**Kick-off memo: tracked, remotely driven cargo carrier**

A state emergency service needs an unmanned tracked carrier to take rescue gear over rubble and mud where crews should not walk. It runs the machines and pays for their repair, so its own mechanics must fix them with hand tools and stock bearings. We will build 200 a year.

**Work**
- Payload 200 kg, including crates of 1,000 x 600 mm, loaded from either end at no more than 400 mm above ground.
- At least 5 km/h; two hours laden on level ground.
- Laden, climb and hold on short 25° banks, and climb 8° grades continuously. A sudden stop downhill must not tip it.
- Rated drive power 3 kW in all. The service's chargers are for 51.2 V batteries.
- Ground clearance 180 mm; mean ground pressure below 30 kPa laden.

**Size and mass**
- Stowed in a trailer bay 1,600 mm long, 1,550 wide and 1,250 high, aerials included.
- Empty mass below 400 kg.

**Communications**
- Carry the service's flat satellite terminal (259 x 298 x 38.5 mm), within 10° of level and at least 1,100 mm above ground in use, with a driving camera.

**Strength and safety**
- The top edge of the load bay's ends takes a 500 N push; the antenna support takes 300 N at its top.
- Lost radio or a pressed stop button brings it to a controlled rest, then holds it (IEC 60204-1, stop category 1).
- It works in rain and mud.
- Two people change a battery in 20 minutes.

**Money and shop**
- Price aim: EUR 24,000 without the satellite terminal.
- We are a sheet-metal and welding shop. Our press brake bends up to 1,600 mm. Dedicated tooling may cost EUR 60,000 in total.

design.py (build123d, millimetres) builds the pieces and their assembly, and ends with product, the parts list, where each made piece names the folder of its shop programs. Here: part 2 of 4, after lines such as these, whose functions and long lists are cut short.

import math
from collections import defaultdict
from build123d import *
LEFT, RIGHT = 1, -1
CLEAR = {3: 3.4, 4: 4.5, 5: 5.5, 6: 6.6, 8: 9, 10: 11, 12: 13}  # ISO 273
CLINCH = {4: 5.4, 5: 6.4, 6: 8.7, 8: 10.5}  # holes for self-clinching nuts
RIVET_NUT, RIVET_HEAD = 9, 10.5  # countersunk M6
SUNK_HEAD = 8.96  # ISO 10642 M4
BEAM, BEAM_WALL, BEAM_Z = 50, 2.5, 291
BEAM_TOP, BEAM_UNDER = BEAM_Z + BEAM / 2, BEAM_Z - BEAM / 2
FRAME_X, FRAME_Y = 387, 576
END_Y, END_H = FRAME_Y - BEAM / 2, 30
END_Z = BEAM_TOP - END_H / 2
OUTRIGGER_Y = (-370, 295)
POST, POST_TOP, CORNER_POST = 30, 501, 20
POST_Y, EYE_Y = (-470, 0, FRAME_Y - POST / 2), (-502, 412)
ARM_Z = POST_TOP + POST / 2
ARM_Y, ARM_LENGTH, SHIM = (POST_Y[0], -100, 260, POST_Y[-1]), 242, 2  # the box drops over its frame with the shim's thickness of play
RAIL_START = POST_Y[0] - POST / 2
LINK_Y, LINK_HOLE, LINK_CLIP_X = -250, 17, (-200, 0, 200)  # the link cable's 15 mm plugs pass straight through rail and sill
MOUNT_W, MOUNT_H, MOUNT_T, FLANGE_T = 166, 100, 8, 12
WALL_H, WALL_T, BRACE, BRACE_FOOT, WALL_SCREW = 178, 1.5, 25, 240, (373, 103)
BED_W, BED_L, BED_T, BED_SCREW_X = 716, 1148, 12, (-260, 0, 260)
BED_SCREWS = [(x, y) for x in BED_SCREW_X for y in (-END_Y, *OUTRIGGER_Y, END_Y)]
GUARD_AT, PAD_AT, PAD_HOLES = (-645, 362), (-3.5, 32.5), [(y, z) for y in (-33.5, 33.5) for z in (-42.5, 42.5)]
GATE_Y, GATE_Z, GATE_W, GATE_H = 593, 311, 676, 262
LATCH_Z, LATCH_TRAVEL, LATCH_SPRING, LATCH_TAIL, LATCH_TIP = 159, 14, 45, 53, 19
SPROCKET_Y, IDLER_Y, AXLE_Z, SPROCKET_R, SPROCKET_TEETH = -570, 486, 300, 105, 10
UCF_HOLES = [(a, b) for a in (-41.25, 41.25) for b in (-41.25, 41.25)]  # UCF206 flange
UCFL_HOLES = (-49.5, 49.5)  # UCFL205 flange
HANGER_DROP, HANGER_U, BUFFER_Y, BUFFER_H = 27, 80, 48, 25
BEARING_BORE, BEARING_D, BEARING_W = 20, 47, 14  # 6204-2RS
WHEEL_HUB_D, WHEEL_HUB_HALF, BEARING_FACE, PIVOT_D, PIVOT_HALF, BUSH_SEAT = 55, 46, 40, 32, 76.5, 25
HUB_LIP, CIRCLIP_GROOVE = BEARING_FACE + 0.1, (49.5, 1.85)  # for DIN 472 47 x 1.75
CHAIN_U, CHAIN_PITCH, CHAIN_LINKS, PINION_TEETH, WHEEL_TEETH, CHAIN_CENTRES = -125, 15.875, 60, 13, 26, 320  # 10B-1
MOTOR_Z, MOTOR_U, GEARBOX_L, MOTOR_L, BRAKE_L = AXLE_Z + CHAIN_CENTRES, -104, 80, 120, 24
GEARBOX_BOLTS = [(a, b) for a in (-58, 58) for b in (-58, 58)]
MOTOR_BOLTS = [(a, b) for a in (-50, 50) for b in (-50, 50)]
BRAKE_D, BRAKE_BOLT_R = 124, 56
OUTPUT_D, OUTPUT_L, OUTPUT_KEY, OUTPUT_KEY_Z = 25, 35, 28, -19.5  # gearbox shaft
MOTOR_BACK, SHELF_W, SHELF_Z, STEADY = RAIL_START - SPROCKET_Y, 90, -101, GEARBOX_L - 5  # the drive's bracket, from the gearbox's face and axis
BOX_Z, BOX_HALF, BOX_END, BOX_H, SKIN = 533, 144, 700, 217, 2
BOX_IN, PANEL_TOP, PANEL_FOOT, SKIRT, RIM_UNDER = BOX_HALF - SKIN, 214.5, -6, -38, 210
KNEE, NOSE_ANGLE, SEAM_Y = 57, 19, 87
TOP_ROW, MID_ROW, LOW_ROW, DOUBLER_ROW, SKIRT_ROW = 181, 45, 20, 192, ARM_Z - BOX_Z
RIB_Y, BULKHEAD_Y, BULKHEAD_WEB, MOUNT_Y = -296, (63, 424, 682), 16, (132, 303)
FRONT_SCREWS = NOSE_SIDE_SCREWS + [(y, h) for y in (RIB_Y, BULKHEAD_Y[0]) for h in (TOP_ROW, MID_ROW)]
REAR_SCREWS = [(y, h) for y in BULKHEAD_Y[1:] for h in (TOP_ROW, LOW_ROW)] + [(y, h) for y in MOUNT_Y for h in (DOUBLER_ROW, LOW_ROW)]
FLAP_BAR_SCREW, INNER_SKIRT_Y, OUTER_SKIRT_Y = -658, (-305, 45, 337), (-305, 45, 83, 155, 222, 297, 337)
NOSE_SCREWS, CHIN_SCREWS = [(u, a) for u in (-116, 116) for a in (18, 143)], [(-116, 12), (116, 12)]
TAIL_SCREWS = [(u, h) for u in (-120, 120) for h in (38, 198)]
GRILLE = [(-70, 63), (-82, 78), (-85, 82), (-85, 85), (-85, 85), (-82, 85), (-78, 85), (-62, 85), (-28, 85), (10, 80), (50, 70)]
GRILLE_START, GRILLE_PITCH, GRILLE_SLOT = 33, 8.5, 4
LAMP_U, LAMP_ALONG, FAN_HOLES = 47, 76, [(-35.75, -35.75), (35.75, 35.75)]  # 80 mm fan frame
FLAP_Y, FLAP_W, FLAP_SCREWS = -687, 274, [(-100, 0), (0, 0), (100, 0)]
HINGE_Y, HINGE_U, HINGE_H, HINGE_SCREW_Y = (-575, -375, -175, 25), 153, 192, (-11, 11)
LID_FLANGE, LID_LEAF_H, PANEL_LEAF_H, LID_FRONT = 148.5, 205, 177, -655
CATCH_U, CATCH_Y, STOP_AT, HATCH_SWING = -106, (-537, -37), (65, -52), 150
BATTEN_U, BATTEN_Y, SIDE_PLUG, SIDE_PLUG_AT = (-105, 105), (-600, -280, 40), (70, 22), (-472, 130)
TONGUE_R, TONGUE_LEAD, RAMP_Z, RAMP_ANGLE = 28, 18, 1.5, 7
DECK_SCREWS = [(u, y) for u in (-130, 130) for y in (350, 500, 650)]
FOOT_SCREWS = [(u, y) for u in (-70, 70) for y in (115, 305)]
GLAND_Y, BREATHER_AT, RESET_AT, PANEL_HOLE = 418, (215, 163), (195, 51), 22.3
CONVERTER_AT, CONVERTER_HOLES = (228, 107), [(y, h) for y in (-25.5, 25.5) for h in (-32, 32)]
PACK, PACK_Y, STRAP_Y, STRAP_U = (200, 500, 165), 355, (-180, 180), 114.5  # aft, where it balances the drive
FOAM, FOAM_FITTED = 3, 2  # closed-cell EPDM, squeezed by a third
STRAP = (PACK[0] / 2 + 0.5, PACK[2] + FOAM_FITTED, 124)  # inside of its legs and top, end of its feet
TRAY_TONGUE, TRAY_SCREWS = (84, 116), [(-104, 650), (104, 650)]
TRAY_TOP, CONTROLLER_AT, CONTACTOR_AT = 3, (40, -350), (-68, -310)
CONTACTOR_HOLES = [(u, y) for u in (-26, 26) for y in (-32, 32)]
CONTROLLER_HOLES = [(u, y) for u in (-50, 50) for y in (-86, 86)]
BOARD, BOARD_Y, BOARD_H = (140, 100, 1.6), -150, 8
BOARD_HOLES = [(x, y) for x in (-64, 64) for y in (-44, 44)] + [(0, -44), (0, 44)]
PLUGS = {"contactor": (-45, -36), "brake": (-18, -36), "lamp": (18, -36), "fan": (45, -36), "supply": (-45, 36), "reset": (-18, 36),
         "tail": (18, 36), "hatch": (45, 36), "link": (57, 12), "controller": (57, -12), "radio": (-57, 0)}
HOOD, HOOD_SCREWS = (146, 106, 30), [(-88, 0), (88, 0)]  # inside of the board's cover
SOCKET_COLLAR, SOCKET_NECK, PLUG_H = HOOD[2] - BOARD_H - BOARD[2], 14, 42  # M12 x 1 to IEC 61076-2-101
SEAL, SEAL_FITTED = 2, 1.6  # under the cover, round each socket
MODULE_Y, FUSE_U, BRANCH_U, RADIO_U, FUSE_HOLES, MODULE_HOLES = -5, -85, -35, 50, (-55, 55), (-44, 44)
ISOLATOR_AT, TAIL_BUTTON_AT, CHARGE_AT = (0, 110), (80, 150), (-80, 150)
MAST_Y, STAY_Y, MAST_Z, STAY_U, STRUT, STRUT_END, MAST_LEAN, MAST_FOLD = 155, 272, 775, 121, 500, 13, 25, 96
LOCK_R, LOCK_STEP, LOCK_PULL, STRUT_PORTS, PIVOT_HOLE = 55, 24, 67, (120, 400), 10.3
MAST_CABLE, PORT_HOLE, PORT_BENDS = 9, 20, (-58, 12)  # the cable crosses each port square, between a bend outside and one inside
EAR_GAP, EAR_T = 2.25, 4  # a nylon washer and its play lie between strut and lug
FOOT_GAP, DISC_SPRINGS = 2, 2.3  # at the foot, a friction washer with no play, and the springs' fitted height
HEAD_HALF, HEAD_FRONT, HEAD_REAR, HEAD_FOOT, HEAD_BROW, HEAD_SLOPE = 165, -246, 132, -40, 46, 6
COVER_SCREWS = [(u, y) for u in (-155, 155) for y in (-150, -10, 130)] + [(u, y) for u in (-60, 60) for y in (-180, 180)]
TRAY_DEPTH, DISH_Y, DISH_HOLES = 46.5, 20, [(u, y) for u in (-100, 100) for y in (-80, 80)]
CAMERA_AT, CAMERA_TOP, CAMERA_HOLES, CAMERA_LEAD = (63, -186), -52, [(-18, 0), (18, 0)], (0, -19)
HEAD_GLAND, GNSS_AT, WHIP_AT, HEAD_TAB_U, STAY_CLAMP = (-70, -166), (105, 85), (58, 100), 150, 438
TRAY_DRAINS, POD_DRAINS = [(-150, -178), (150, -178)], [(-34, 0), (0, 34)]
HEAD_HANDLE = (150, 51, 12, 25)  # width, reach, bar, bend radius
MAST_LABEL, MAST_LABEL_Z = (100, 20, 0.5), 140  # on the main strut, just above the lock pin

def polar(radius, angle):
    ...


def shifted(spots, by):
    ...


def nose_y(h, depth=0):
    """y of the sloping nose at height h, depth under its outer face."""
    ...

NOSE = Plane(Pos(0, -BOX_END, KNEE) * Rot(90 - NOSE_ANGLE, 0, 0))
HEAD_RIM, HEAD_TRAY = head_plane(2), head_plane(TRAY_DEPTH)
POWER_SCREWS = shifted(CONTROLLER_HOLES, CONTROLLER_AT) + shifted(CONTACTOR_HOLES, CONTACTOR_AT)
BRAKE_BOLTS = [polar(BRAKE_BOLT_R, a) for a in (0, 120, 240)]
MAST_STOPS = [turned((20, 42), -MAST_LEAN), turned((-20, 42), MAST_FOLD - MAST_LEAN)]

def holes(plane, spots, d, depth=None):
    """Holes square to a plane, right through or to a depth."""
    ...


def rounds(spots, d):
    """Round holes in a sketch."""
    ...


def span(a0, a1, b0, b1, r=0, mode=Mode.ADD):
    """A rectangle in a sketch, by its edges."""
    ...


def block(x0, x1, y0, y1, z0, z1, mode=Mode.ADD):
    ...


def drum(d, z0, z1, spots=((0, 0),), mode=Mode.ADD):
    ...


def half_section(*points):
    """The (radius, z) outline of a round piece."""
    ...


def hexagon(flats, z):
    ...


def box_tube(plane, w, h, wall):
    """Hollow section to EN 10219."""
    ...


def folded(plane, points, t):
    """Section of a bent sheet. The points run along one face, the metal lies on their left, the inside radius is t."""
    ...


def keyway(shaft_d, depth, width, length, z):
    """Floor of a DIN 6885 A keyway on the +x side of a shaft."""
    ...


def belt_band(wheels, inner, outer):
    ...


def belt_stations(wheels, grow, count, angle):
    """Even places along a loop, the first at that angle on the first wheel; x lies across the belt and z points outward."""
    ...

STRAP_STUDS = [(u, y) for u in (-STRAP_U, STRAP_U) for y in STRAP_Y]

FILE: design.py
def make_deck_doubler():
    with BuildPart() as p:
        section = [(BOX_IN, 178), (BOX_IN, RIM_UNDER), (-BOX_IN, RIM_UNDER), (-BOX_IN, 178)]
        extrude(folded(Plane.XZ.offset(-325), section, 4), 230)
        with BuildSketch():
            span(-112, 112, 135, 285, 12)
        extrude(amount=BOX_H, mode=Mode.SUBTRACT)
        holes(Plane.XY, FOOT_SCREWS, CLINCH[8])
        holes(Plane.YZ, [(y, DOUBLER_ROW) for y in MOUNT_Y], CLINCH[6])
    return p.part


def make_equipment_tray():
    with BuildPart() as p:  # bedded in thermal paste, it spreads the controller's heat over the floor
        with BuildSketch():
            span(-108, 108, CONTROLLER_AT[1] - 120, CONTROLLER_AT[1] + 120, 8)
            rounds(POWER_SCREWS, CLEAR[5])
        extrude(amount=TRAY_TOP / 2, both=True)
    return p.part


def make_pack_tray():
    end, (inner, outer), edge = PACK[1] / 2 + SKIN + 0.5, TRAY_TONGUE, STRAP[2]
    front, rear = BULKHEAD_Y[0] + BULKHEAD_WEB - PACK_Y, TRAY_SCREWS[0][1] + 15 - PACK_Y
    with BuildPart() as p:
        extrude(folded(Plane.YZ, [(-end, 25), (-end, 0), (end, 0), (end, 25)], SKIN), inner - 2 * SKIN, both=True)
        with BuildSketch():
            span(-edge, edge, 8 - end, end - 8)
            for e in (-1, 1):
                span(e * inner, e * edge, front, rear)
                span(e * inner, e * outer, front - 14, front + 14, 6)
        extrude(amount=SKIN)
        with BuildSketch():
            RectangleRounded(2 * inner, PACK[1] - 60, 12)
        extrude(amount=SKIN, mode=Mode.SUBTRACT)
        holes(Plane.XY, STRAP_STUDS, 6)
        holes(Plane.XY, shifted(TRAY_SCREWS, (0, -PACK_Y)), CLINCH[6])
    return p.part


def make_pack_guide():
    half = (MOUNT_Y[1] - MOUNT_Y[0]) / 2
    with BuildPart() as p:  # guides the tray's edge and takes the side panel's lower screws
        extrude(folded(Plane.XZ, [(STRAP[2] + 1, 0), (BOX_IN, 0), (BOX_IN, 32)], SKIN), half + 15, both=True)
        holes(Plane.YZ, [(-half, LOW_ROW), (half, LOW_ROW)], CLINCH[6])
    return p.part


def make_pack_strap():
    leg, top, foot = STRAP
    with BuildPart() as p:
        extrude(folded(Plane.XZ, [(-foot, 0), (-leg, 0), (-leg, top), (leg, top), (leg, 0), (foot, 0)], SKIN), 15, both=True)
        holes(Plane.XY, [(-STRAP_U, 0), (STRAP_U, 0)], CLEAR[6])
    return p.part


def make_strap_pad():
    with BuildPart() as p:
        with BuildSketch():
            RectangleRounded(180, 30, 3)
        extrude(amount=-FOAM)
    return p.part


def make_inner_front_panel():
    with BuildPart() as p:
        with BuildSketch(Plane.YZ):
            front = nose_y(KNEE, SKIN + 0.2)
            Polygon((front, PANEL_FOOT), (SEAM_Y - 0.5, PANEL_FOOT), (SEAM_Y - 0.5, PANEL_TOP),
                    (nose_y(PANEL_TOP, SKIN + 0.2), PANEL_TOP), (front, KNEE), align=None)
            rounds(FRONT_SCREWS, CLEAR[6])
        extrude(amount=SKIN / 2, both=True)
    return p.part


HINGE_SCREWS = [y + dy for y in HINGE_Y for dy in HINGE_SCREW_Y]


def make_outer_front_panel():
    with BuildPart() as p:
        add(make_inner_front_panel())
        holes(Plane.YZ, [(y, PANEL_LEAF_H) for y in HINGE_SCREWS], CLEAR[4])
        with BuildSketch(Plane.YZ), Locations(SIDE_PLUG_AT):
            SlotOverall(*SIDE_PLUG, rotation=90)
        extrude(amount=SKIN, both=True, mode=Mode.SUBTRACT)
    return p.part


def make_inner_rear_panel():
    with BuildPart() as p:
        with BuildSketch(Plane.YZ):
            span(SEAM_Y + 0.5, BOX_END - SKIN - 0.2, PANEL_FOOT, PANEL_TOP, 1)
            rounds(REAR_SCREWS, CLEAR[6])
            rounds([BREATHER_AT], 12.3)
        extrude(amount=SKIN / 2, both=True)
    return p.part


def make_outer_rear_panel():
    with BuildPart() as p:
        add(make_inner_rear_panel())
        holes(Plane.YZ, shifted(CONVERTER_HOLES, CONVERTER_AT), CLEAR[6])
        holes(Plane.YZ, [RESET_AT], PANEL_HOLE)
    return p.part


def make_left_nose_panel():
    with BuildPart() as p:
        extrude(folded(Plane.YZ, [(nose_y(PANEL_TOP), PANEL_TOP), (-BOX_END, KNEE), (-BOX_END, -28)], SKIN), BOX_HALF, both=True)
        with BuildSketch(NOSE):
            for row, (start, end) in enumerate(GRILLE):
                with Locations(((start + end) / 2, GRILLE_START + row * GRILLE_PITCH)):
                    SlotOverall(end - start, GRILLE_SLOT)
        extrude(amount=-SKIN - 1, mode=Mode.SUBTRACT)
        holes(NOSE, NOSE_SCREWS, CLEAR[6], 4)
        holes(Plane.XZ.offset(BOX_END), CHIN_SCREWS, CLEAR[6], 4)
    return p.part


def mirrored(piece):
    with BuildPart() as p:
        add(piece)
        mirror(about=Plane.YZ, mode=Mode.REPLACE)
    return p.part


def make_right_nose_panel():
    return mirrored(make_left_nose_panel())


def make_tail_panel():
    with BuildPart() as p:
        with BuildSketch(Plane.XZ):
            span(-BOX_HALF, BOX_HALF, PANEL_FOOT, PANEL_TOP, 1)
            rounds(TAIL_SCREWS, CLEAR[6])
            rounds([ISOLATOR_AT, TAIL_BUTTON_AT, CHARGE_AT], PANEL_HOLE)  # IEC 60947-5-1, 22 mm
        extrude(amount=SKIN)
    return p.part


def make_left_hatch():
    lip, rear, relief = BOX_H - 18, SEAM_Y - 1, 3 * SKIN
    with BuildPart() as p:
        extrude(folded(Plane.XZ.offset(-rear), [(LID_FLANGE, lip), (LID_FLANGE, BOX_H), (-BOX_HALF, BOX_H)], SKIN), rear - LID_FRONT - relief)
        extrude(folded(Plane.YZ.offset(-BOX_HALF), [(rear, BOX_H), (LID_FRONT, BOX_H), (LID_FRONT, lip)], SKIN), BOX_HALF + LID_FLANGE - relief)
        holes(Plane.YZ.offset(LID_FLANGE), [(y, LID_LEAF_H) for y in HINGE_SCREWS], CLEAR[4], 3)
        holes(Plane.XY.offset(BOX_H), [(CATCH_U, y) for y in CATCH_Y] + [STOP_AT], PANEL_HOLE, 3)
        holes(Plane.XY.offset(BOX_H), [(u, y) for u in BATTEN_U for y in BATTEN_Y], CLEAR[5], 3)
    return p.part


def make_right_hatch():
    with BuildPart() as p:
        add(make_left_hatch())
        drum(PANEL_HOLE + 2, BOX_H - SKIN, BOX_H, [STOP_AT])  # no stop button on this side
        mirror(about=Plane.YZ, mode=Mode.REPLACE)
    return p.part


def make_hatch_batten():
    with BuildPart() as p:
        block(BATTEN_U[0] - 10, BATTEN_U[1] + 10, -7.5, 7.5, -8, 0)
        holes(Plane.XY, [(u, 0) for u in BATTEN_U], 5)
    return p.part


def make_catch_tongue(ramp=True):
    with BuildPart() as p:  # its nose is an arc about the spindle, so the ramp draws the hatch down over 25 degrees of the turn
        with BuildSketch() as s:
            Circle(TONGUE_R)
            span(-9, TONGUE_R + 1, -TONGUE_LEAD, 9, mode=Mode.INTERSECT)
            fillet(s.vertices().filter_by(lambda v: abs(v.Y) > 1), 2)
            Rectangle(7.2, 7.2, mode=Mode.SUBTRACT)
        extrude(amount=3)
        if ramp:
            split(bisect_by=Plane((0, -TONGUE_LEAD, RAMP_Z), z_dir=(0, *polar(1, 90 + RAMP_ANGLE))), keep=Keep.BOTTOM)
    return p.part


def make_right_deck():
    with BuildPart() as p:
        with BuildSketch():
            span(-BOX_HALF - 1, BOX_HALF + 1, SEAM_Y + 1, BOX_END + 1, 3)
            rounds(DECK_SCREWS, CLEAR[6])
            rounds(FOOT_SCREWS, CLEAR[8])
        extrude(amount=-SKIN)
    return p.part


def make_left_deck():
    with BuildPart() as p:
        add(make_right_deck())
        holes(Plane.XY, [(0, GLAND_Y)], 16.3)  # M16 x 1.5 gland
    return p.part


def make_seat_cover():
    with BuildPart() as p:  # blanks the mast's seat on the right deck
        with BuildSketch():
            span(-BOX_HALF - 1, BOX_HALF + 1, SEAM_Y + 1, 325, 6)
            rounds(FOOT_SCREWS, CLEAR[8])
        extrude(amount=SKIN)
    return p.part


def make_flap_bar():
    half = BOX_IN - SKIN
    with BuildPart() as p:
        extrude(folded(Plane.XY, [(-half, 42), (-half, 0), (half, 0), (half, 42)], 3), 12, both=True)
        holes(Plane.XZ, FLAP_SCREWS, CLINCH[6])
        holes(Plane.YZ, [(FLAP_BAR_SCREW - FLAP_Y, 0)], CLINCH[6])
    return p.part


def make_flap_strip(width=FLAP_W - 20, drop=10, t=SKIN, corner=3, hole=CLEAR[6]):
    with BuildPart() as p:
        with BuildSketch() as s:
            span(-width / 2, width / 2, -drop, 10)
            fillet(s.vertices().group_by(Axis.Y)[0], corner)
            rounds(FLAP_SCREWS, hole)
        extrude(amount=t)
    return p.part


def make_front_flap():
    return make_flap_strip(FLAP_W, 132, 5, 18)


def make_rear_flap():
    return make_flap_strip(FLAP_W, 58, 5, 6)


def make_rear_flap_bar():
    return make_flap_strip(2 * (BOX_IN - SKIN), 14, 4, 1, CLINCH[6])


def make_control_board():
    with BuildPart() as p:
        with BuildSketch():
            RectangleRounded(*BOARD[:2], 3)
            rounds(BOARD_HOLES, 3.2)
        extrude(amount=BOARD[2])
    return p.part


def hood_body(wall):
    """The drafted shape of the board's cover, that far outside its inner face."""
    with BuildPart() as p:
        with BuildSketch(Plane.XY.offset(FOAM_FITTED)):
            RectangleRounded(HOOD[0] + 2 * wall, HOOD[1] + 2 * wall, 4 + wall)
        extrude(amount=HOOD[2] - FOAM_FITTED + wall, taper=2)
        fillet(p.edges().group_by(Axis.Z)[-1], 1.5 + wall)
    return p.part


def make_board_cover():
    outside, inside = hood_body(SKIN), hood_body(0)
    with BuildPart() as p:  # its two feet stop on the floor
        add(outside)
        with BuildSketch(Plane.XY.offset(FOAM_FITTED)):
            RectangleRounded(HOOD[0] + 16, HOOD[1] + 16, 12)
            SlotCenterToCenter(math.dist(*HOOD_SCREWS), 20)
        extrude(amount=3)
        drum(10, 0, FOAM_FITTED, HOOD_SCREWS)
        add(inside, mode=Mode.SUBTRACT)
        holes(Plane.XY, HOOD_SCREWS, CLEAR[4])
        holes(Plane.XY, PLUGS.values(), 14.4)
    return p.part


def make_cover_gasket():
    with BuildPart() as p:
        with BuildSketch():
            RectangleRounded(HOOD[0] + 16, HOOD[1] + 16, 12)
            RectangleRounded(HOOD[0] + 2, HOOD[1] + 2, 5, mode=Mode.SUBTRACT)
        extrude(amount=FOAM)
    return p.part


# ---------------------------------------------------------------- mast

FOOT_DROP = MAST_Z - BOX_Z - BOX_H - 4


def make_mast_foot():
    with BuildPart() as p:
        with BuildSketch() as s:
            Polygon((-90, SEAM_Y + 1), (90, SEAM_Y + 1), (145, 235), (145, 325), (-145, 325), (-145, 235), align=None)
            fillet(s.vertices(), 8)
            span(-55, 55, 225, 290, 12, Mode.SUBTRACT)
            rounds(FOOT_SCREWS, CLEAR[8])
        extrude(amount=4)
    return p.part


def make_quadrant():
    with BuildPart() as p:
        with BuildSketch(Plane.YZ):
            Circle(LOCK_R + 11)
            span(-80, 48, -FOOT_DROP, 80, mode=Mode.INTERSECT)
            rounds([polar(LOCK_R, 90 - MAST_LEAN + a) for a in range(0, MAST_FOLD + 1, LOCK_STEP)], PIVOT_HOLE)
            rounds([(0, 0), *MAST_STOPS], PIVOT_HOLE)
        extrude(amount=2, both=True)
    return p.part


def make_mast_stop():
    with BuildPart() as p:
        with BuildSketch(Plane.YZ):
            Circle(5)
        extrude(amount=25 + FOOT_GAP + EAR_T, both=True)
    return p.part


def make_foot_lug(reach=-FOOT_DROP):
    with BuildPart() as p:
        with BuildSketch(Plane.YZ):
            span(-16, 16, 0, reach)
            Circle(16)
            rounds([(0, 0)], PIVOT_HOLE)
        extrude(amount=2, both=True)
    return p.part


def make_head_lug(y=0):
    return make_foot_lug(-HEAD_TRAY.to_local_coords(Vector(0, y, 0)).Z - 1.5)


def make_stay_lug():
    with BuildPart() as p:
        add(make_head_lug(STAY_Y - MAST_Y))
        block(-3, 3, 13, 20, -20, 60, Mode.SUBTRACT)  # clears the head's rear wall
    return p.part


def make_stay(width=30):
    with BuildPart() as p:
        extrude(box_tube(Plane.XY.offset(-STRUT_END), width, 30, 2), STRUT + 2 * STRUT_END)
        holes(Plane.YZ, [(0, 0), (0, STRUT)], 14.25)
    return p.part


def make_stay_sleeve(width=30):
    return make_washer(PIVOT_HOLE, 14, width)  # bears on the pivot bolt and takes its squeeze; its welds are dressed flush


def make_strut_sleeve():
    return make_stay_sleeve(50)


def make_main_strut():
    with BuildPart() as p:
        add(make_stay(50))
        holes(Plane.YZ, [(0, LOCK_R)], PIVOT_HOLE)
        holes(Plane.YZ.offset(-25), [(0, z) for z in STRUT_PORTS], PORT_HOLE, 4)
    return p.part


def head_top(y):
    return HEAD_BROW + (y - HEAD_FRONT) * math.tan(math.radians(HEAD_SLOPE))


def make_head_side():
    with BuildPart() as p:
        with BuildSketch(Plane.YZ):
            Polygon((HEAD_FRONT, HEAD_FOOT), (HEAD_REAR, HEAD_FOOT), (HEAD_REAR, head_top(HEAD_REAR)), (HEAD_FRONT, HEAD_BROW), align=None)
            rounds([(STAY_Y - MAST_Y, 0)], PIVOT_HOLE)
        extrude(amount=SKIN / 2, both=True)
    return p.part


def make_head_front():
    with BuildPart() as p:
        with BuildSketch(Plane.XZ):
            span(SKIN - HEAD_HALF, HEAD_HALF - SKIN, HEAD_FOOT, HEAD_BROW)
            with Locations((-HEAD_TAB_U, HEAD_FOOT + 2), (HEAD_TAB_U, HEAD_FOOT + 2)):
                Circle(7)
        extrude(amount=-SKIN)
    return p.part


def make_head_back():
    with BuildPart() as p:  # short, so that the stays can trail under it
        with BuildSketch(Plane.XZ):
            span(SKIN - HEAD_HALF, HEAD_HALF - SKIN, 33, head_top(HEAD_REAR - SKIN))
        extrude(amount=SKIN)
    return p.part


def head_length(t):
    """Length of a sloping plate that fits between the head's front and back."""
    slope = math.radians(HEAD_SLOPE)
    return (HEAD_REAR - HEAD_FRONT - 2 * SKIN - t * math.sin(slope)) / math.cos(slope)


def make_head_rim():
    with BuildPart() as p:
        with BuildSketch():
            RectangleRounded(2 * (HEAD_HALF - SKIN), head_length(4), 3)
            RectangleRounded(292, 344, 8, mode=Mode.SUBTRACT)
            rounds(COVER_SCREWS, 4)
        extrude(amount=2, both=True)
    return p.part


def make_head_tray():
    camera = HEAD_TRAY.to_local_coords(Vector(*CAMERA_AT, 8))
    with BuildPart() as p:
        with BuildSketch():
            RectangleRounded(2 * (HEAD_HALF - SKIN), head_length(3), 3)
            rounds(shifted(DISH_HOLES, (0, DISH_Y)), CLEAR[5])
            rounds([(camera.X, camera.Y)], 68)
            rounds([HEAD_GLAND], 16.3)
            rounds(TRAY_DRAINS, 6)
        extrude(amount=1.5, both=True)
    return p.part


def make_head_boss():
    return make_washer(CLEAR[10], 22, HEAD_HALF - SKIN - STAY_U - 15 - EAR_GAP)


def make_head_handle():
    width, reach, d, radius = HEAD_HANDLE
    foot = width / 2
    with BuildPart() as p:  # held while the lock pin is out
        with BuildLine():
            FilletPolyline((-foot, 0, 0), (-foot, -reach, 0), (foot, -reach, 0), (foot, 0, 0), radius=radius)
        with BuildSketch(Plane((-foot, 0, 0), z_dir=(0, -1, 0))):
            Circle(d / 2)
        sweep()
    return p.part


POD_D, POD_LENGTH = 80, head_top(CAMERA_AT[1]) - (TRAY_DEPTH + 1.5) / math.cos(math.radians(HEAD_SLOPE)) - CAMERA_TOP - 3


def make_camera_pod():
    with BuildPart() as p:
        add(make_washer(POD_D - 4, POD_D, POD_LENGTH + 10))
        split(bisect_by=Plane((0, 0, POD_LENGTH), z_dir=HEAD_TRAY.z_dir), keep=Keep.BOTTOM)
    return p.part


def make_pod_floor():
    with BuildPart() as p:
        with BuildSketch():
            Circle(POD_D / 2)
            rounds(CAMERA_HOLES, CLEAR[4])
            rounds([CAMERA_LEAD], 12)
            rounds(POD_DRAINS, 5)
        extrude(amount=3)
    return p.part


def make_dish_pad():
    with BuildPart() as p:
        with BuildSketch():
            RectangleRounded(30, 200, 5)
            rounds([(0, y) for u, y in DISH_HOLES if u > 0], CLEAR[5])
        extrude(amount=2)
    return p.part


def make_head_gasket():
    with BuildPart() as p:
        with BuildSketch():
            RectangleRounded(2 * HEAD_HALF, 380, 4)
            RectangleRounded(296, 346, 8, mode=Mode.SUBTRACT)
            rounds(COVER_SCREWS, 7.8)  # grips the spacers
        extrude(amount=FOAM)
    return p.part


def make_head_cover():
    with BuildPart() as p:
        with BuildSketch():
            RectangleRounded(2 * HEAD_HALF + 2, 383, 4)
            rounds(COVER_SCREWS, CLEAR[4])
            rounds([GNSS_AT, WHIP_AT], 9)
        extrude(amount=4)
    return p.part


# ---------------------------------------------------------------- standard parts and bought units

FLATS = {4: 7, 6: 10, 8: 13, 10: 16, 12: 18, 14: 17, 16: 24, 22: 26}


def shank(d, length):
    return half_section((0, -length), (d / 2 - 0.5, -length), (d / 2, 0.5 - length), (d / 2, 0), (0, 0))


def make_button_screw(d, length):
    r, k, key = {3: (2.85, 1.65, 2), 4: (3.8, 2.2, 2.5), 5: (4.75, 2.75, 3), 6: (5.25, 3.3, 4), 8: (7, 4.4, 5), 10: (8.75, 5.5, 6)}[d]
    with BuildPart() as p:
        revolve(shank(d, length))
        revolve(half_section((0, 0), (r, 0), (0.9 * r, 0.4 * k), (0.5 * r, k), (0, k)))
        extrude(hexagon(key, k), -0.6 * k, mode=Mode.SUBTRACT)
    return p.part


def make_panel_screw(length):
    with BuildPart() as p:
        revolve(shank(6, length))
        revolve(half_section((0, 0), (6.8, 0), (6.8, 1.2), (5, 1.6), (2.8, 3.3), (0, 3.3)))
        extrude(hexagon(4, 3.3), -2, mode=Mode.SUBTRACT)
    return p.part


def make_sunk_screw(length):
    with BuildPart() as p:
        revolve(shank(4, length))
        revolve(half_section((0, 0), (0, -SUNK_HEAD / 2), (SUNK_HEAD / 2, 0)))
        extrude(hexagon(2.5, 0), -1.8, mode=Mode.SUBTRACT)
    return p.part


def make_cap_screw(d, length):
    head, key = {5: (8.5, 4), 6: (10, 5), 12: (18, 10)}[d]
    with BuildPart() as p:
        revolve(shank(d, length))
        drum(head, 0, d)
        extrude(hexagon(key, d), -d / 2, mode=Mode.SUBTRACT)
    return p.part


def make_bolt(d, length):
    with BuildPart() as p:
        revolve(shank(d, length))
        extrude(hexagon(FLATS[d], 0), {8: 5.3, 10: 6.4, 12: 7.5}[d])
    return p.part


def make_set_screw(length):
    with BuildPart() as p:
        revolve(shank(6, length))
        extrude(hexagon(3, 0), -2.3, mode=Mode.SUBTRACT)
    return p.part


def make_nut(d, height, collar=0):
    with BuildPart() as p:
        extrude(hexagon(FLATS[d], 0), height)
        if collar:
            drum(0.85 * FLATS[d], height, height + collar)
        Hole(d / 2)
    return p.part


def make_washer(bore, outside, t):
    with BuildPart() as p:
        with BuildSketch():
            Circle(outside / 2)
            rounds([(0, 0)], bore)
        extrude(amount=t)
    return p.part


def make_e_clip():
    with BuildPart() as p:
        add(make_washer(8, 16, 1))
        block(0, 9, -3.4, 3.4, 0, 1, Mode.SUBTRACT)
    return p.part


def make_circlip():
    with BuildPart() as p:
        add(make_washer(41, CIRCLIP_GROOVE[0], 1.75))
        block(0, 26, -6, 6, 0, 2, Mode.SUBTRACT)
    return p.part


def make_clinch_nut(d, body, height):
    with BuildPart() as p:
        revolve(half_section((d / 2, -0.9), (CLINCH[d] / 2, -0.9), (CLINCH[d] / 2, 0), (body / 2, 0), (body / 2, height), (d / 2, height)))
    return p.part


def make_rivet_nut():
    r, head = RIVET_NUT / 2, RIVET_HEAD / 2
    with BuildPart() as p:
        revolve(half_section((3, -14), (r, -14), (r, r - head), (head, 0), (3.7, 0), (3.7, -6), (3, -6)))
    return p.part


def make_knob():
    with BuildPart() as p:
        revolve(shank(5, 10))
        revolve(half_section((0, 0), (5, 0), (5, 5), (10, 8), (10, 13), (7, 16), (0, 16)))
    return p.part


def make_stud(d, length):
    with BuildPart() as p:
        drum(d, 0, length)
    return p.part


def make_key(width, height, length):
    with BuildPart() as p:
        extrude(keyway(0, 0, width, length, 0), height)
    return p.part


def make_bearing_inner():
    return make_washer(BEARING_BORE, 28.6, BEARING_W)


def make_bearing_outer():
    return make_washer(28.7, BEARING_D, BEARING_W)


def make_bush():
    r = (BUSH_SEAT + 0.05) / 2  # s7
    with BuildPart() as p:
        revolve(half_section((10, -22), (r - 0.5, -22), (r, -21.5), (r, 0), (16, 0), (16, 3), (10, 3)))
    return p.part


def make_v_ring():
    r = PIVOT_D / 2 - 0.5
    with BuildPart() as p:  # free size: it is stretched onto the tube, and the hanger bends its lip back to z = 0
        revolve(half_section((r, -6), (r + 4, -6), (r + 4, -2.2), (r + 1.8, -1.8), (r + 4.5, 0.7), (r + 3, 0.7), (r, -1.8)))
    return p.part


def make_buffer():
    with BuildPart() as p:
        revolve(shank(6, 6))
        revolve(half_section((0, 0), (16, 0), (15, BUFFER_H - 2), (13, BUFFER_H), (0, BUFFER_H)))
    return p.part


def insert_ring(bore, outside, end, play=0):
    """Inner ring of a flange unit, with the path of its balls as a collar."""
    r = outside / 2 + play
    return half_section((bore / 2, 2 - 20 * play), (r, 2 - 20 * play), (r, 10 - play), (r + 4, 10 - play), (r + 4, 20 + play), (r, 20 + play), (r, end), (bore / 2, end))


def make_square_housing():
    with BuildPart() as p:
        with BuildSketch():
            RectangleRounded(108, 108, 12)
            rounds(UCF_HOLES, 12)
        extrude(amount=13)
        revolve(half_section((0, 13), (42, 13), (38, 26), (28, 26), (28, 31), (0, 31)))
        revolve(insert_ring(0, 44, 40, 0.1), mode=Mode.SUBTRACT)
    return p.part


def make_oval_housing():
    with BuildPart() as p:
        with BuildSketch():
            Circle(34)
            with Locations(*[(x, 0) for x in UCFL_HOLES]):
                Circle(15.5)
            Polygon((55.3, -14.3), (55.3, 14.3), (12.7, 31.5), (-12.7, 31.5), (-55.3, 14.3), (-55.3, -14.3), (-12.7, -31.5), (12.7, -31.5), align=None)
            rounds([(x, 0) for x in UCFL_HOLES], 16)
        extrude(amount=14)
        revolve(half_section((0, 14), (33, 14), (31, 22), (28, 22), (28, 27), (0, 27)))
        revolve(insert_ring(0, 34, 36, 0.1), mode=Mode.SUBTRACT)
        drum(46, 0, 5, mode=Mode.SUBTRACT)
    return p.part


def make_insert(bore, outside, end):
    with BuildPart() as p:
        revolve(insert_ring(bore, outside, end))
        holes(Plane.YZ.offset(outside / 2), [(0, end - 4.5)], 6, 10)
    return p.part


def make_bearing_cover():
    with BuildPart() as p:
        drum(60, 0, 22)
        fillet(p.edges().sort_by(Axis.Z)[-1], 9)
        revolve(half_section((0, 0), (28, 0), (28, 12), (23, 19), (0, 19)), mode=Mode.SUBTRACT)
    return p.part


def chain_radius(teeth):
    return teeth * CHAIN_PITCH / math.tau


def make_chain_wheel(teeth, bore, key, key_top, hub, hub_start, hub_end):
    r = chain_radius(teeth)
    with BuildPart() as p:
        with BuildSketch():
            Circle(r + 4.5)
            with PolarLocations(r, teeth):
                Circle(5.2, mode=Mode.SUBTRACT)
                Polygon((-2.2, -4.6), (6, -8.6), (6, 8.6), (-2.2, 4.6), align=None, mode=Mode.SUBTRACT)
        extrude(amount=4.5, both=True)
        drum(hub, hub_start, hub_end)
        Hole(bore / 2)
        block(0, key_top + 0.3, -key / 2, key / 2, hub_start, hub_end, Mode.SUBTRACT)
        holes(Plane.YZ.offset(hub / 2), [(0, hub_end - 4)], 6, hub / 2 - key_top)
    return p.part


def make_chain():
    wheels = [(0, CHAIN_CENTRES, chain_radius(PINION_TEETH)), (0, 0, chain_radius(WHEEL_TEETH))]
    with BuildPart() as p:
        extrude(belt_band(wheels, -7, 7), 8.5, both=True)
        block(-4.85, 4.85, -100, 100, -100, CHAIN_CENTRES + 100, Mode.SUBTRACT)
        with Locations(*belt_stations(wheels, 0, CHAIN_LINKS, 90)):
            Cylinder(5.08, 12, rotation=(0, 90, 0))
    return p.part


def gearbox_output(play=0):
    return half_section((0, -OUTPUT_L), (OUTPUT_D / 2 + play, -OUTPUT_L), (OUTPUT_D / 2 + play, 18 - play), (45 + play, 18 - play), (45 + play, 34 + play), (0, 34 + play))


def gearbox_input(play=0):
    return half_section((0, 34.2 - 2 * play), (24 + play, 34.2 - 2 * play), (24 + play, 46 + play), (18 + play, 46 + play),
                        (18 + play, GEARBOX_L - 4 + 40 * play), (0, GEARBOX_L - 4 + 40 * play))


def make_gearbox_case():
    with BuildPart() as p:
        with BuildSketch():
            RectangleRounded(140, 140, 12)
            rounds(GEARBOX_BOLTS, 8)
        extrude(amount=12)
        with BuildSketch(Plane.XY.offset(GEARBOX_L)):
            RectangleRounded(120, 120, 10)
            rounds(MOTOR_BOLTS, 6)
        extrude(amount=-10)
        drum(118, 12, GEARBOX_L - 10)
        drum(90, -4, 0)
        drum(80, GEARBOX_L - 3, GEARBOX_L, mode=Mode.SUBTRACT)
        revolve(gearbox_output(0.1), mode=Mode.SUBTRACT)
        revolve(gearbox_input(0.1), mode=Mode.SUBTRACT)
    return p.part


def make_gearbox_output():
    with BuildPart() as p:
        revolve(gearbox_output())
        extrude(keyway(OUTPUT_D, 4, 8, OUTPUT_KEY, OUTPUT_KEY_Z), 5, mode=Mode.SUBTRACT)
    return p.part


def make_gearbox_input():
    with BuildPart() as p:
        revolve(gearbox_input())
        drum(19, GEARBOX_L - 31, GEARBOX_L, mode=Mode.SUBTRACT)
    return p.part

def rotor_outline(play=0):
    return half_section((0, -30), (9.5 + play, -30), (9.5 + play, 20 - play), (32 + play, 20 - play), (32 + play, 100 + play),
                        (7.5 + play, 100 + play), (7.5 + play, MOTOR_L + 20), (0, MOTOR_L + 20))


def make_motor_stator():
    with BuildPart() as p:
        with BuildSketch():
            RectangleRounded(120, 120, 10)
            rounds(MOTOR_BOLTS, CLEAR[6])
        extrude(amount=8)
        with BuildSketch(Plane.XY.offset(8)):
            Circle(53)
            with PolarLocations(55, 20):
                Rectangle(9, 4)
        extrude(amount=MOTOR_L - 20)
        drum(BRAKE_D, MOTOR_L - 12, MOTOR_L)
        drum(79.9, -2.5, 0)
        block(50, 102, -28, 28, 20, 70)  # terminal box
        revolve(rotor_outline(0.1), mode=Mode.SUBTRACT)
        holes(Plane.XY.offset(MOTOR_L), BRAKE_BOLTS, 5, 10)
    return p.part


def make_motor_rotor():
    with BuildPart() as p:
        revolve(rotor_outline())
        block(6, 8, -8, 8, MOTOR_L + 1, MOTOR_L + 20, Mode.SUBTRACT)  # flat for the brake disc
    return p.part


def make_brake_body():
    with BuildPart() as p:
        drum(BRAKE_D, 0, BRAKE_L)
        drum(24.2, 0, 21, mode=Mode.SUBTRACT)
        drum(72.2, 5.9, 12.1, mode=Mode.SUBTRACT)
        block(57, 95, -5, 5, 16, 22)  # hand release
        holes(Plane.XY, BRAKE_BOLTS, CLEAR[5])
    return p.part


def make_brake_disc():
    with BuildPart() as p:
        drum(72, 6, 12)
        drum(24, 2, 19)
        with BuildSketch():
            Circle(7.5)
            span(6, 9, -9, 9, mode=Mode.SUBTRACT)
        extrude(amount=20, mode=Mode.SUBTRACT)
    return p.part


def make_pack():
    w, length, h = PACK
    with BuildPart() as p:
        block(-w / 2, w / 2, -length / 2, length / 2, 0, h)
        chamfer(p.edges(), 4)
        for y in (-220, 220):
            block(-50, 50, y - 14, y + 14, h - 20, h, Mode.SUBTRACT)  # grips
        block(-38, 38, -length / 2 - 20, -length / 2, 98, 122)  # keyed two-pole socket
    return p.part


def make_controller():
    with BuildPart() as p:
        with BuildSketch():
            RectangleRounded(120, 190, 6)
            rounds(CONTROLLER_HOLES, CLEAR[5])
        extrude(amount=5)
        block(-55, 55, -75, 75, 5, 60)
        for x in range(-40, 41, 16):
            block(x - 4, x + 4, -38, 38, 48, 60, Mode.SUBTRACT)
        drum(14, 60, 72, [(-30, -55), (0, -55), (30, -55), (-30, 55), (30, 55)])  # phase and supply terminals
        block(-14, 14, -83, 83, 26, 40)  # sensor socket in front, CAN socket behind
    return p.part


def make_fuse_holder():
    with BuildPart() as p:
        with BuildSketch():
            RectangleRounded(30, 126, 5)
            rounds([(0, y) for y in FUSE_HOLES], CLEAR[5])
        extrude(amount=5)
        block(-14, 14, -42, 42, 5, 30)
        drum(14, 30, 42, [(0, -25), (0, 25)])
    return p.part


def make_contactor():
    with BuildPart() as p:
        with BuildSketch():
            RectangleRounded(70, 82, 6)
            rounds(CONTACTOR_HOLES, CLEAR[5])
        extrude(amount=5)
        drum(60, 5, 50)
        drum(14, 50, 62, [(0, -16), (0, 16)])
    return p.part


def make_converter():
    with BuildPart() as p:
        with BuildSketch():
            RectangleRounded(82, 70, 6)
        extrude(amount=32)
        with Locations((0, 0, 32)), GridLocations(0, 10, 1, 6):
            Box(82, 5, 16, mode=Mode.SUBTRACT)
        drum(6, 0, 10, [(h, y) for y, h in CONVERTER_HOLES], Mode.SUBTRACT)
    return p.part


def make_module(width, height):
    with BuildPart() as p:
        with BuildSketch():
            RectangleRounded(width, 100, 4)
            rounds([(0, y) for y in MODULE_HOLES], CLEAR[4])
        extrude(amount=3)
        block(-width / 2, width / 2, -36, 36, 3, height)
    return p.part


def make_fan():
    with BuildPart() as p:
        with BuildSketch():
            RectangleRounded(80, 80, 4)
            rounds(FAN_HOLES, CLEAR[4])
        extrude(amount=5.5)
        drum(79, 5.5, 20)
        with BuildSketch():
            Circle(37)
            Circle(16, mode=Mode.SUBTRACT)
            with PolarLocations(26, 7):
                Rectangle(30, 10, rotation=20, mode=Mode.SUBTRACT)
        extrude(amount=25, mode=Mode.SUBTRACT)
    return p.part


def make_lamp():
    with BuildPart() as p:
        with BuildSketch():
            SlotCenterToCenter(math.dist(*FAN_HOLES), 11, rotation=45)
            rounds(FAN_HOLES, CLEAR[4])
        extrude(amount=5.5)
        revolve(half_section((0, -2.5), (24, -2.5), (27, 0), (27, 14), (20, 20), (0, 20)))
    return p.part


def make_hinge_leaf(fixed):
    """About its pin: x points out of the box and z up."""
    face, h = (BOX_HALF, PANEL_LEAF_H) if fixed else (LID_FLANGE, LID_LEAF_H)
    face, h = face - HINGE_U, h - HINGE_H
    knuckles = [(-20, -10), (10, 20)] if fixed else [(-9.8, 9.8)]
    with BuildPart() as p:
        with BuildSketch(Plane.YZ.offset(face)):
            span(-20, 20, math.copysign(5.5, h), h + math.copysign(8, h), 3)
        extrude(amount=7)
        for y0, y1 in knuckles:
            with BuildSketch(Plane.XZ.offset(-y1)):
                Circle(4.5)
                span(-4, 1, 0, math.copysign(9, h))
            extrude(amount=y1 - y0)
        if fixed:
            Cylinder(2, 22, rotation=(90, 0, 0))
        else:
            holes(Plane.XZ, [(0, 0)], 4.1)
        holes(Plane.YZ.offset(face), [(y, h) for y in HINGE_SCREW_Y], 4, 8)
    return p.part


def make_catch_body():
    with BuildPart() as p:
        revolve(half_section((6, -6.9), (11, -6.9), (11, 0), (15, 0), (13, 3.5), (8, 3.5), (8, 0), (6, 0)))
    return p.part


def make_catch_spindle():
    with BuildPart() as p:
        revolve(half_section((0, -7), (5.95, -7), (5.95, 0), (7.9, 0), (7.9, 3.5), (0, 3.5)))
        block(-3.5, 3.5, -3.5, 3.5, -9.8, -7)
        block(-6, 6, -1, 1, 1.5, 4, Mode.SUBTRACT)
        drum(5, -10, 0, mode=Mode.SUBTRACT)
    return p.part


def make_lock_pin():
    with BuildPart() as p:
        revolve(half_section((0, -66), (4, -66), (5, -65), (5, 0), (8, 0), (8, 6), (7.5, 6.5), (0, 6.5)))
        with Locations((-15, 0, 4)):
            Torus(15, 1.25)
    return p.part


def make_stop_button():
    with BuildPart() as p:
        revolve(half_section((0, -36), (9, -36), (9, -14), (11, -14), (11, 0), (13.5, 0), (13.5, 8), (11, 10), (15, 13), (15, 20), (10, 25), (0, 26)))
    return p.part


def make_panel_socket(height):
    with BuildPart() as p:
        revolve(half_section((0, -26), (9, -26), (9, -12), (11, -12), (11, 0), (13.5, 0), (13.5, 3), (10, 4), (9, height), (0, height)))
    return p.part


def make_isolator():
    with BuildPart() as p:
        drum(56, -36, 0)
        drum(22, 0, 14)
        block(-9, 9, -3, 3, 14, 28)
        drum(14, -48, -36, [(-16, 0), (16, 0)])
    return p.part


def make_breather():
    with BuildPart() as p:
        revolve(shank(12, 10))
        revolve(half_section((0, 0), (9.5, 0), (9.5, 9), (7, 12), (0, 12)))
    return p.part


def make_gland():
    with BuildPart() as p:
        revolve(half_section((0, -8), (8, -8), (8, 0), (7.6, 3.5), (7.6, 5.5), (10.6, 5.5), (10.6, 19), (7.6, 25), (0, 25)))
        extrude(hexagon(19, 0), 3.5)
        Hole(5)
    return p.part


def make_cable_bush(hole=LINK_HOLE, bore=8):
    r = hole / 2
    with BuildPart() as p:  # slit, so that it goes round the cable once that is drawn in
        revolve(half_section((bore / 2, -7), (r - 1, -7), (r, -5), (r, 0), (r + 2, 0), (r + 2, 2), (bore / 2, 2)))
    return p.part


def make_cable_clip():
    with BuildPart() as p:
        revolve(half_section((0, -9), (2.5, -9), (3.6, -BEAM_WALL), (3.2, -BEAM_WALL), (3.2, 0), (0, 0)))
        block(-2, 2, -4, 4, -9, 0, Mode.SUBTRACT)
        block(-5, 5, -6, 6, 0, 12)
        holes(Plane.YZ, [(0, 6)], 8)
        block(-5, 5, -2.5, 2.5, 6, 12, Mode.SUBTRACT)
    return p.part


def make_side_plug():
    length, width = SIDE_PLUG
    with BuildPart() as p:
        for lip, depth in ((0, -6), (6, 1.5)):
            with BuildSketch():
                SlotOverall(length + lip, width + lip)
            extrude(amount=depth)
    return p.part


def make_socket():
    collar, top = SOCKET_COLLAR, SOCKET_COLLAR + SOCKET_NECK
    with BuildPart() as p:  # its seal lies in the collar, under the cover
        revolve(half_section((0, 0), (7, 0), (7, collar - 3), (10, collar - 3), (10, collar), (9.4, collar), (9.4, collar - SEAL_FITTED), (7, collar - SEAL_FITTED),
                             (7, top), (6, top), (6, top - 8), (0, top - 8)))
    return p.part


def make_plug(height=PLUG_H):
    with BuildPart() as p:
        revolve(shank(12, 7))
        revolve(half_section((0, 0), (7.5, 0), (7.5, 11), (6.5, 12), (6.5, height - 8), (4.5, height), (0, height)))
    return p.part


def make_stay_clamp():
    with BuildPart() as p:  # two halves and their screw
        with BuildSketch():
            RectangleRounded(38, 38, 6)
            RectangleRounded(30, 30, 4, mode=Mode.SUBTRACT)
        extrude(amount=12, both=True)
        with Locations((24, 0, 0)):
            Cylinder(6, 12, rotation=(0, 90, 0))
    return p.part


def make_dish():
    with BuildPart() as p:
        with BuildSketch():
            RectangleRounded(259, 298, 12)
        extrude(amount=38.5)
        chamfer(p.edges().group_by(Axis.Z)[0], 8)
        holes(Plane.XY, DISH_HOLES, 5, 10)
    return p.part


def make_camera():
    with BuildPart() as p:
        block(-30, 30, -28, 28, -62, 0)
        chamfer(p.edges().filter_by(Axis.Y), 5)
        holes(Plane.XZ.offset(28), [(0, -30)], 30, 3)
        with Locations(Plane.XZ.offset(28).location * Pos(0, -31)), GridLocations(44, 44, 2, 2):
            Cylinder(2.5, 3)  # screws of its face
        holes(Plane.XY, CAMERA_HOLES, 4, 8)
        with Locations((40, 10, -36)):
            Cylinder(6, 30, rotation=(0, 90, 0))
        drum(18, -46, -26, [(52, 10)])
        drum(10, -110, -46, [(52, 10)])  # video aerial
    return p.part


def make_gnss():
    with BuildPart() as p:
        revolve(half_section((0, 0), (33, 0), (33, 8), (30, 12), (21, 13), (18, 22), (0, 23)))
    return p.part


def make_mast_label():
    length, width, t = MAST_LABEL
    with BuildPart() as p:
        with BuildSketch():
            RectangleRounded(length, width, 2)
        extrude(amount=t)
    return p.part


def make_whip():
    tip = polar(108, 76)
    with BuildPart() as p:
        revolve(half_section((0, 0), (8.5, 0), (8.5, 3), (4, 4), (4, 14), (0, 14)))
        with BuildSketch(Plane((0, 0, 2), z_dir=(0, *tip))):
            Circle(1.5)
        extrude(amount=106)
        with Locations((0, *tip)):
            Box(6, 18, 10)
            Cylinder(1.2, 150, rotation=(90, 0, 0))
    return p.part


# ---------------------------------------------------------------- where each copy goes, and in what order

PLACES, BODIES = defaultdict(list), defaultdict(list, frame=[])
JOINS, JOINTS, STOPS, COUPLES, LOOPS, SPRINGS, DRIVES, CABLES, ROLLING = ([] for _ in range(9))
UP, DOWN, FORE, AFT = Vector(0, 0, 1), Vector(0, 0, -1), Vector(0, -1, 0), Vector(0, 1, 0)


def facing(point, way, x=None):
    """A place whose z points that way; its x points up unless given."""
    way = Vector(way)
    return Plane(Vector(point), x_dir=x or (UP if abs(way.Z) < 1e-6 else (1, 0, 0)), z_dir=way).location


def axis_of(place, way=(0, 0, 1)):
    return (place * Pos(*way)).position - place.position


def listed(v):
    return [round(c, 4) + 0 for c in Vector(v)]


def copy_of(piece, place, body):
    PLACES[piece].append(place)
    BODIES[body].append(f"{piece}-{len(PLACES[piece])}")
    return BODIES[body][-1]


def copies(piece, shape):
    return [place * shape for place in PLACES[piece]]


def joint(name, kind, on, at, axis, **more):
    """A joint and the body that it moves share one name."""
    JOINTS.append({"name": name, "type": kind, "on": on, "moves": name, "at": listed(at), "axis": listed(axis), **more})


def stop(name, at, *between):
    STOPS.append({"joint": name, "at": at, "between": list(between)})


class Stage:
    """A group that is built on its own bench."""

    def __init__(self, name, body="frame"):
        self.name, self.body, self.steps = name, body, []

    def step(self, names, way, travel):
        self.steps.append({"put": names, "from": listed(way), "travel": travel})

    def add(self, piece, place, way=None, travel=60, body=None, **joins):
        """One copy, from that way or along its own axis; joins name the copies that it is welded, pressed or glued to."""
        name = copy_of(piece, place, body or self.body)
        self.step([name], axis_of(place) if way is None else way, travel)
        JOINS.extend([name, other, kind] for kind, others in joins.items() for other in others)
        return name

    def fit(self, piece, places, travel=40, body=None, **joins):
        """Fasteners, each along its own axis; those that point one way make one step."""
        names, ways = [], defaultdict(list)
        for place in places:
            names.append(copy_of(piece, place, body or self.body))
            ways[tuple(listed(axis_of(place)))].append(names[-1])
        for way, some in ways.items():
            self.step(some, Vector(way) * math.copysign(1, travel), abs(travel))
        JOINS.extend([name, other, kind] for name in names for kind, others in joins.items() for other in others)
        return names

    def unit(self, parts, place, way=None, travel=60):
        """The fixed and moving parts (piece, body) of a bought unit."""
        names = [copy_of(piece, place, body) for piece, body in parts]
        self.step(names, axis_of(place) if way is None else way, travel)
        return names

    def wind(self, piece, place, how="wound"):
        name = copy_of(piece, place, "frame")
        self.steps.append({"put": [name], "in_place": how})
        return name

    def by_path(self, *moves):
        """The last step takes several moves, given from its place outward."""
        self.steps[-1] = {"put": self.steps[-1]["put"], "path": [listed(m) for m in moves]}

    def mount(self, stage, move):
        """A finished group, which comes from that far off its place."""
        self.steps.append({"group": stage.name, "steps": stage.steps})
        self.step([f"@{stage.name}"], move.normalized(), move.length)


def build_centre_frame(line):
    """MIG welded in a jig. Returns the strikers that the gate bolts enter."""
    tubes = [line.add("Cross tube", Pos(0, y, BEAM_Z)) for y in OUTRIGGER_Y[:1]]
    flip = {LEFT: Rot(0, 0, 0), RIGHT: Rot(0, 180, 0)}
    sills = {s: line.add("Sill", Pos(s * (FRAME_X - BEAM / 2), 0, BEAM_Z) * flip[s], UP, weld=tubes) for s in flip}
    tubes = tubes + [line.add("Cross tube", Pos(0, OUTRIGGER_Y[1], BEAM_Z), weld=sills.values())]
    ends = {e: line.add("End tube", Pos(0, e * END_Y, END_Z), weld=sills.values()) for e in (-1, 1)}
    keepers, rails = {}, {}
    for s, sill in sills.items():
        out, x = Vector(s, 0, 0), s * (FRAME_X + POST / 2)
        for e, tube in ends.items():
            line.add("Gate lug", Pos(s * (GATE_W / 2 + 4.5), e * GATE_Y, GATE_Z) * Rot(0, 0, 90 + 90 * e), AFT * e, weld=[tube])
        for y in EYE_Y:
            line.add("Towing eye", Pos(s * (FRAME_X - BEAM / 2), y, BEAM_UNDER), DOWN, weld=[sill])
        posts = [line.add("Side post", Pos(x, y, BEAM_UNDER), out, weld=[beam]) for y, beam in zip(POST_Y, (sill, sill, ends[1]))]
        for y in OUTRIGGER_Y:
            line.add("Mount plate", Pos(s * (FRAME_X + MOUNT_T / 2), y, BEAM_UNDER), out, weld=[sill])
        rail = rails[s] = line.add("Top rail", Pos(x, 0, ARM_Z) * flip[s], UP, weld=posts)
        arms = [line.add("Box arm", Pos(s * (FRAME_X + POST + ARM_LENGTH / 2), y, ARM_Z), weld=[rail]) for y in ARM_Y]
        plate = line.add("Motor plate", Pos(on_side(s, MOTOR_U - 3, SPROCKET_Y, MOTOR_Z)), FORE, weld=[arms[0], posts[0]])
        gusset = line.add("Motor gusset", Pos(on_side(s, MOTOR_U, RAIL_START - 2, MOTOR_Z)) * Rot(0, 0, 90 - 90 * s), FORE, weld=[plate, arms[0]])
        line.add("Motor shelf", Pos(on_side(s, MOTOR_U, SPROCKET_Y, MOTOR_Z + SHELF_Z + 3)) * flip[s], FORE, weld=[plate, gusset])
        line.add("Edge bar", Pos(s * (FRAME_X + POST + ARM_LENGTH + 3), 0, ARM_Z), out, weld=arms)
        wall = line.add("Side wall", Pos(s * (FRAME_X - WALL_T / 2), 0, BEAM_TOP), -out, weld=posts + [ends[-1]])
        for e in (-1, 1):
            place = Pos(s * (FRAME_X - WALL_T - BRACE / 2), e * (BRACE_FOOT - WALL_H / 2), BEAM_TOP + WALL_H / 2) * Rot(0, 0, 90 - 90 * e) * Rot(45, 0, 0)
            line.add("Brace", place, -out, weld=[sill, wall])
        guard = line.add("Chain guard", Pos(s * (FRAME_X - WALL_T - 2), *GUARD_AT), -out, 20, weld=[wall])
        line.add("Corner post", Pos(s * (FRAME_X - WALL_T - 4 - CORNER_POST / 2), 21 - FRAME_Y, BEAM_TOP), -out, weld=[guard, ends[-1]])
        packer = line.add("Cheek packer", Pos(s * (FRAME_X - WALL_T - 2), FRAME_Y - 70, GATE_Z + LATCH_Z), -out, weld=[wall])
        cheek = line.add("Rear cheek", Pos(s * (FRAME_X - WALL_T - 5.5), GATE_Y, GATE_Z + LATCH_Z), -out, 20, weld=[packer, sill])
        for e, carrier, depth in ((-1, guard, 4), (1, cheek, 7)):
            place = facing((s * (FRAME_X - WALL_T - depth), e * GATE_Y, GATE_Z + LATCH_Z), DOWN * s * e, -out)
            keepers[s, e] = line.add("Striker", place, -out, weld=[carrier])
    for tube, y in zip([*tubes, *ends.values()], (*OUTRIGGER_Y, -END_Y, END_Y)):
        line.fit("Rivet nut M6", [Pos(x, y, BEAM_TOP) for x in BED_SCREW_X], crimp=[tube])
    for s, rail in rails.items():
        line.fit("Rivet nut M6", [facing((s * FRAME_X, y, ARM_Z), (-s, 0, 0)) for y in INNER_SKIRT_Y], crimp=[rail])
        place = facing((s * (FRAME_X - WALL_T), WALL_SCREW[0], BEAM_TOP + WALL_SCREW[1]), (-s, 0, 0))
        through_panel(line, "Panel screw M6x10", place, "Locknut M6", WALL_T)
        line.fit("Cable bush", [facing((s * (FRAME_X - BEAM / 2) + e * BEAM / 2, LINK_Y, BEAM_Z), (e, 0, 0)) for e in (-1, 1)], 15, press=[sills[s]])
        line.add("Cable bush", facing((s * (FRAME_X + POST / 2), LINK_Y, POST_TOP), DOWN), travel=15, press=[rail])
        pad = Pos(s * (FRAME_X - WALL_T + 2), *GUARD_AT) * Pos(0, *PAD_AT) * flip[s]
        line.add("Chain pad", pad, (s, 0, 0))
        line.fit("Sunk screw M4x8", [pad * facing((2, *spot), (1, 0, 0)) for spot in PAD_HOLES])
    line.fit("Cable clip", [facing((x, OUTRIGGER_Y[0] + BEAM / 2, BEAM_Z), AFT, (1, 0, 0)) for x in LINK_CLIP_X], snap=tubes[:1])
    line.add("Bed floor", Pos(0, 0, BEAM_TOP), UP, 420)
    line.fit("Panel screw M6x25", [Pos(x, y, BEAM_TOP + BED_T) for x, y in BED_SCREWS])
    return keepers
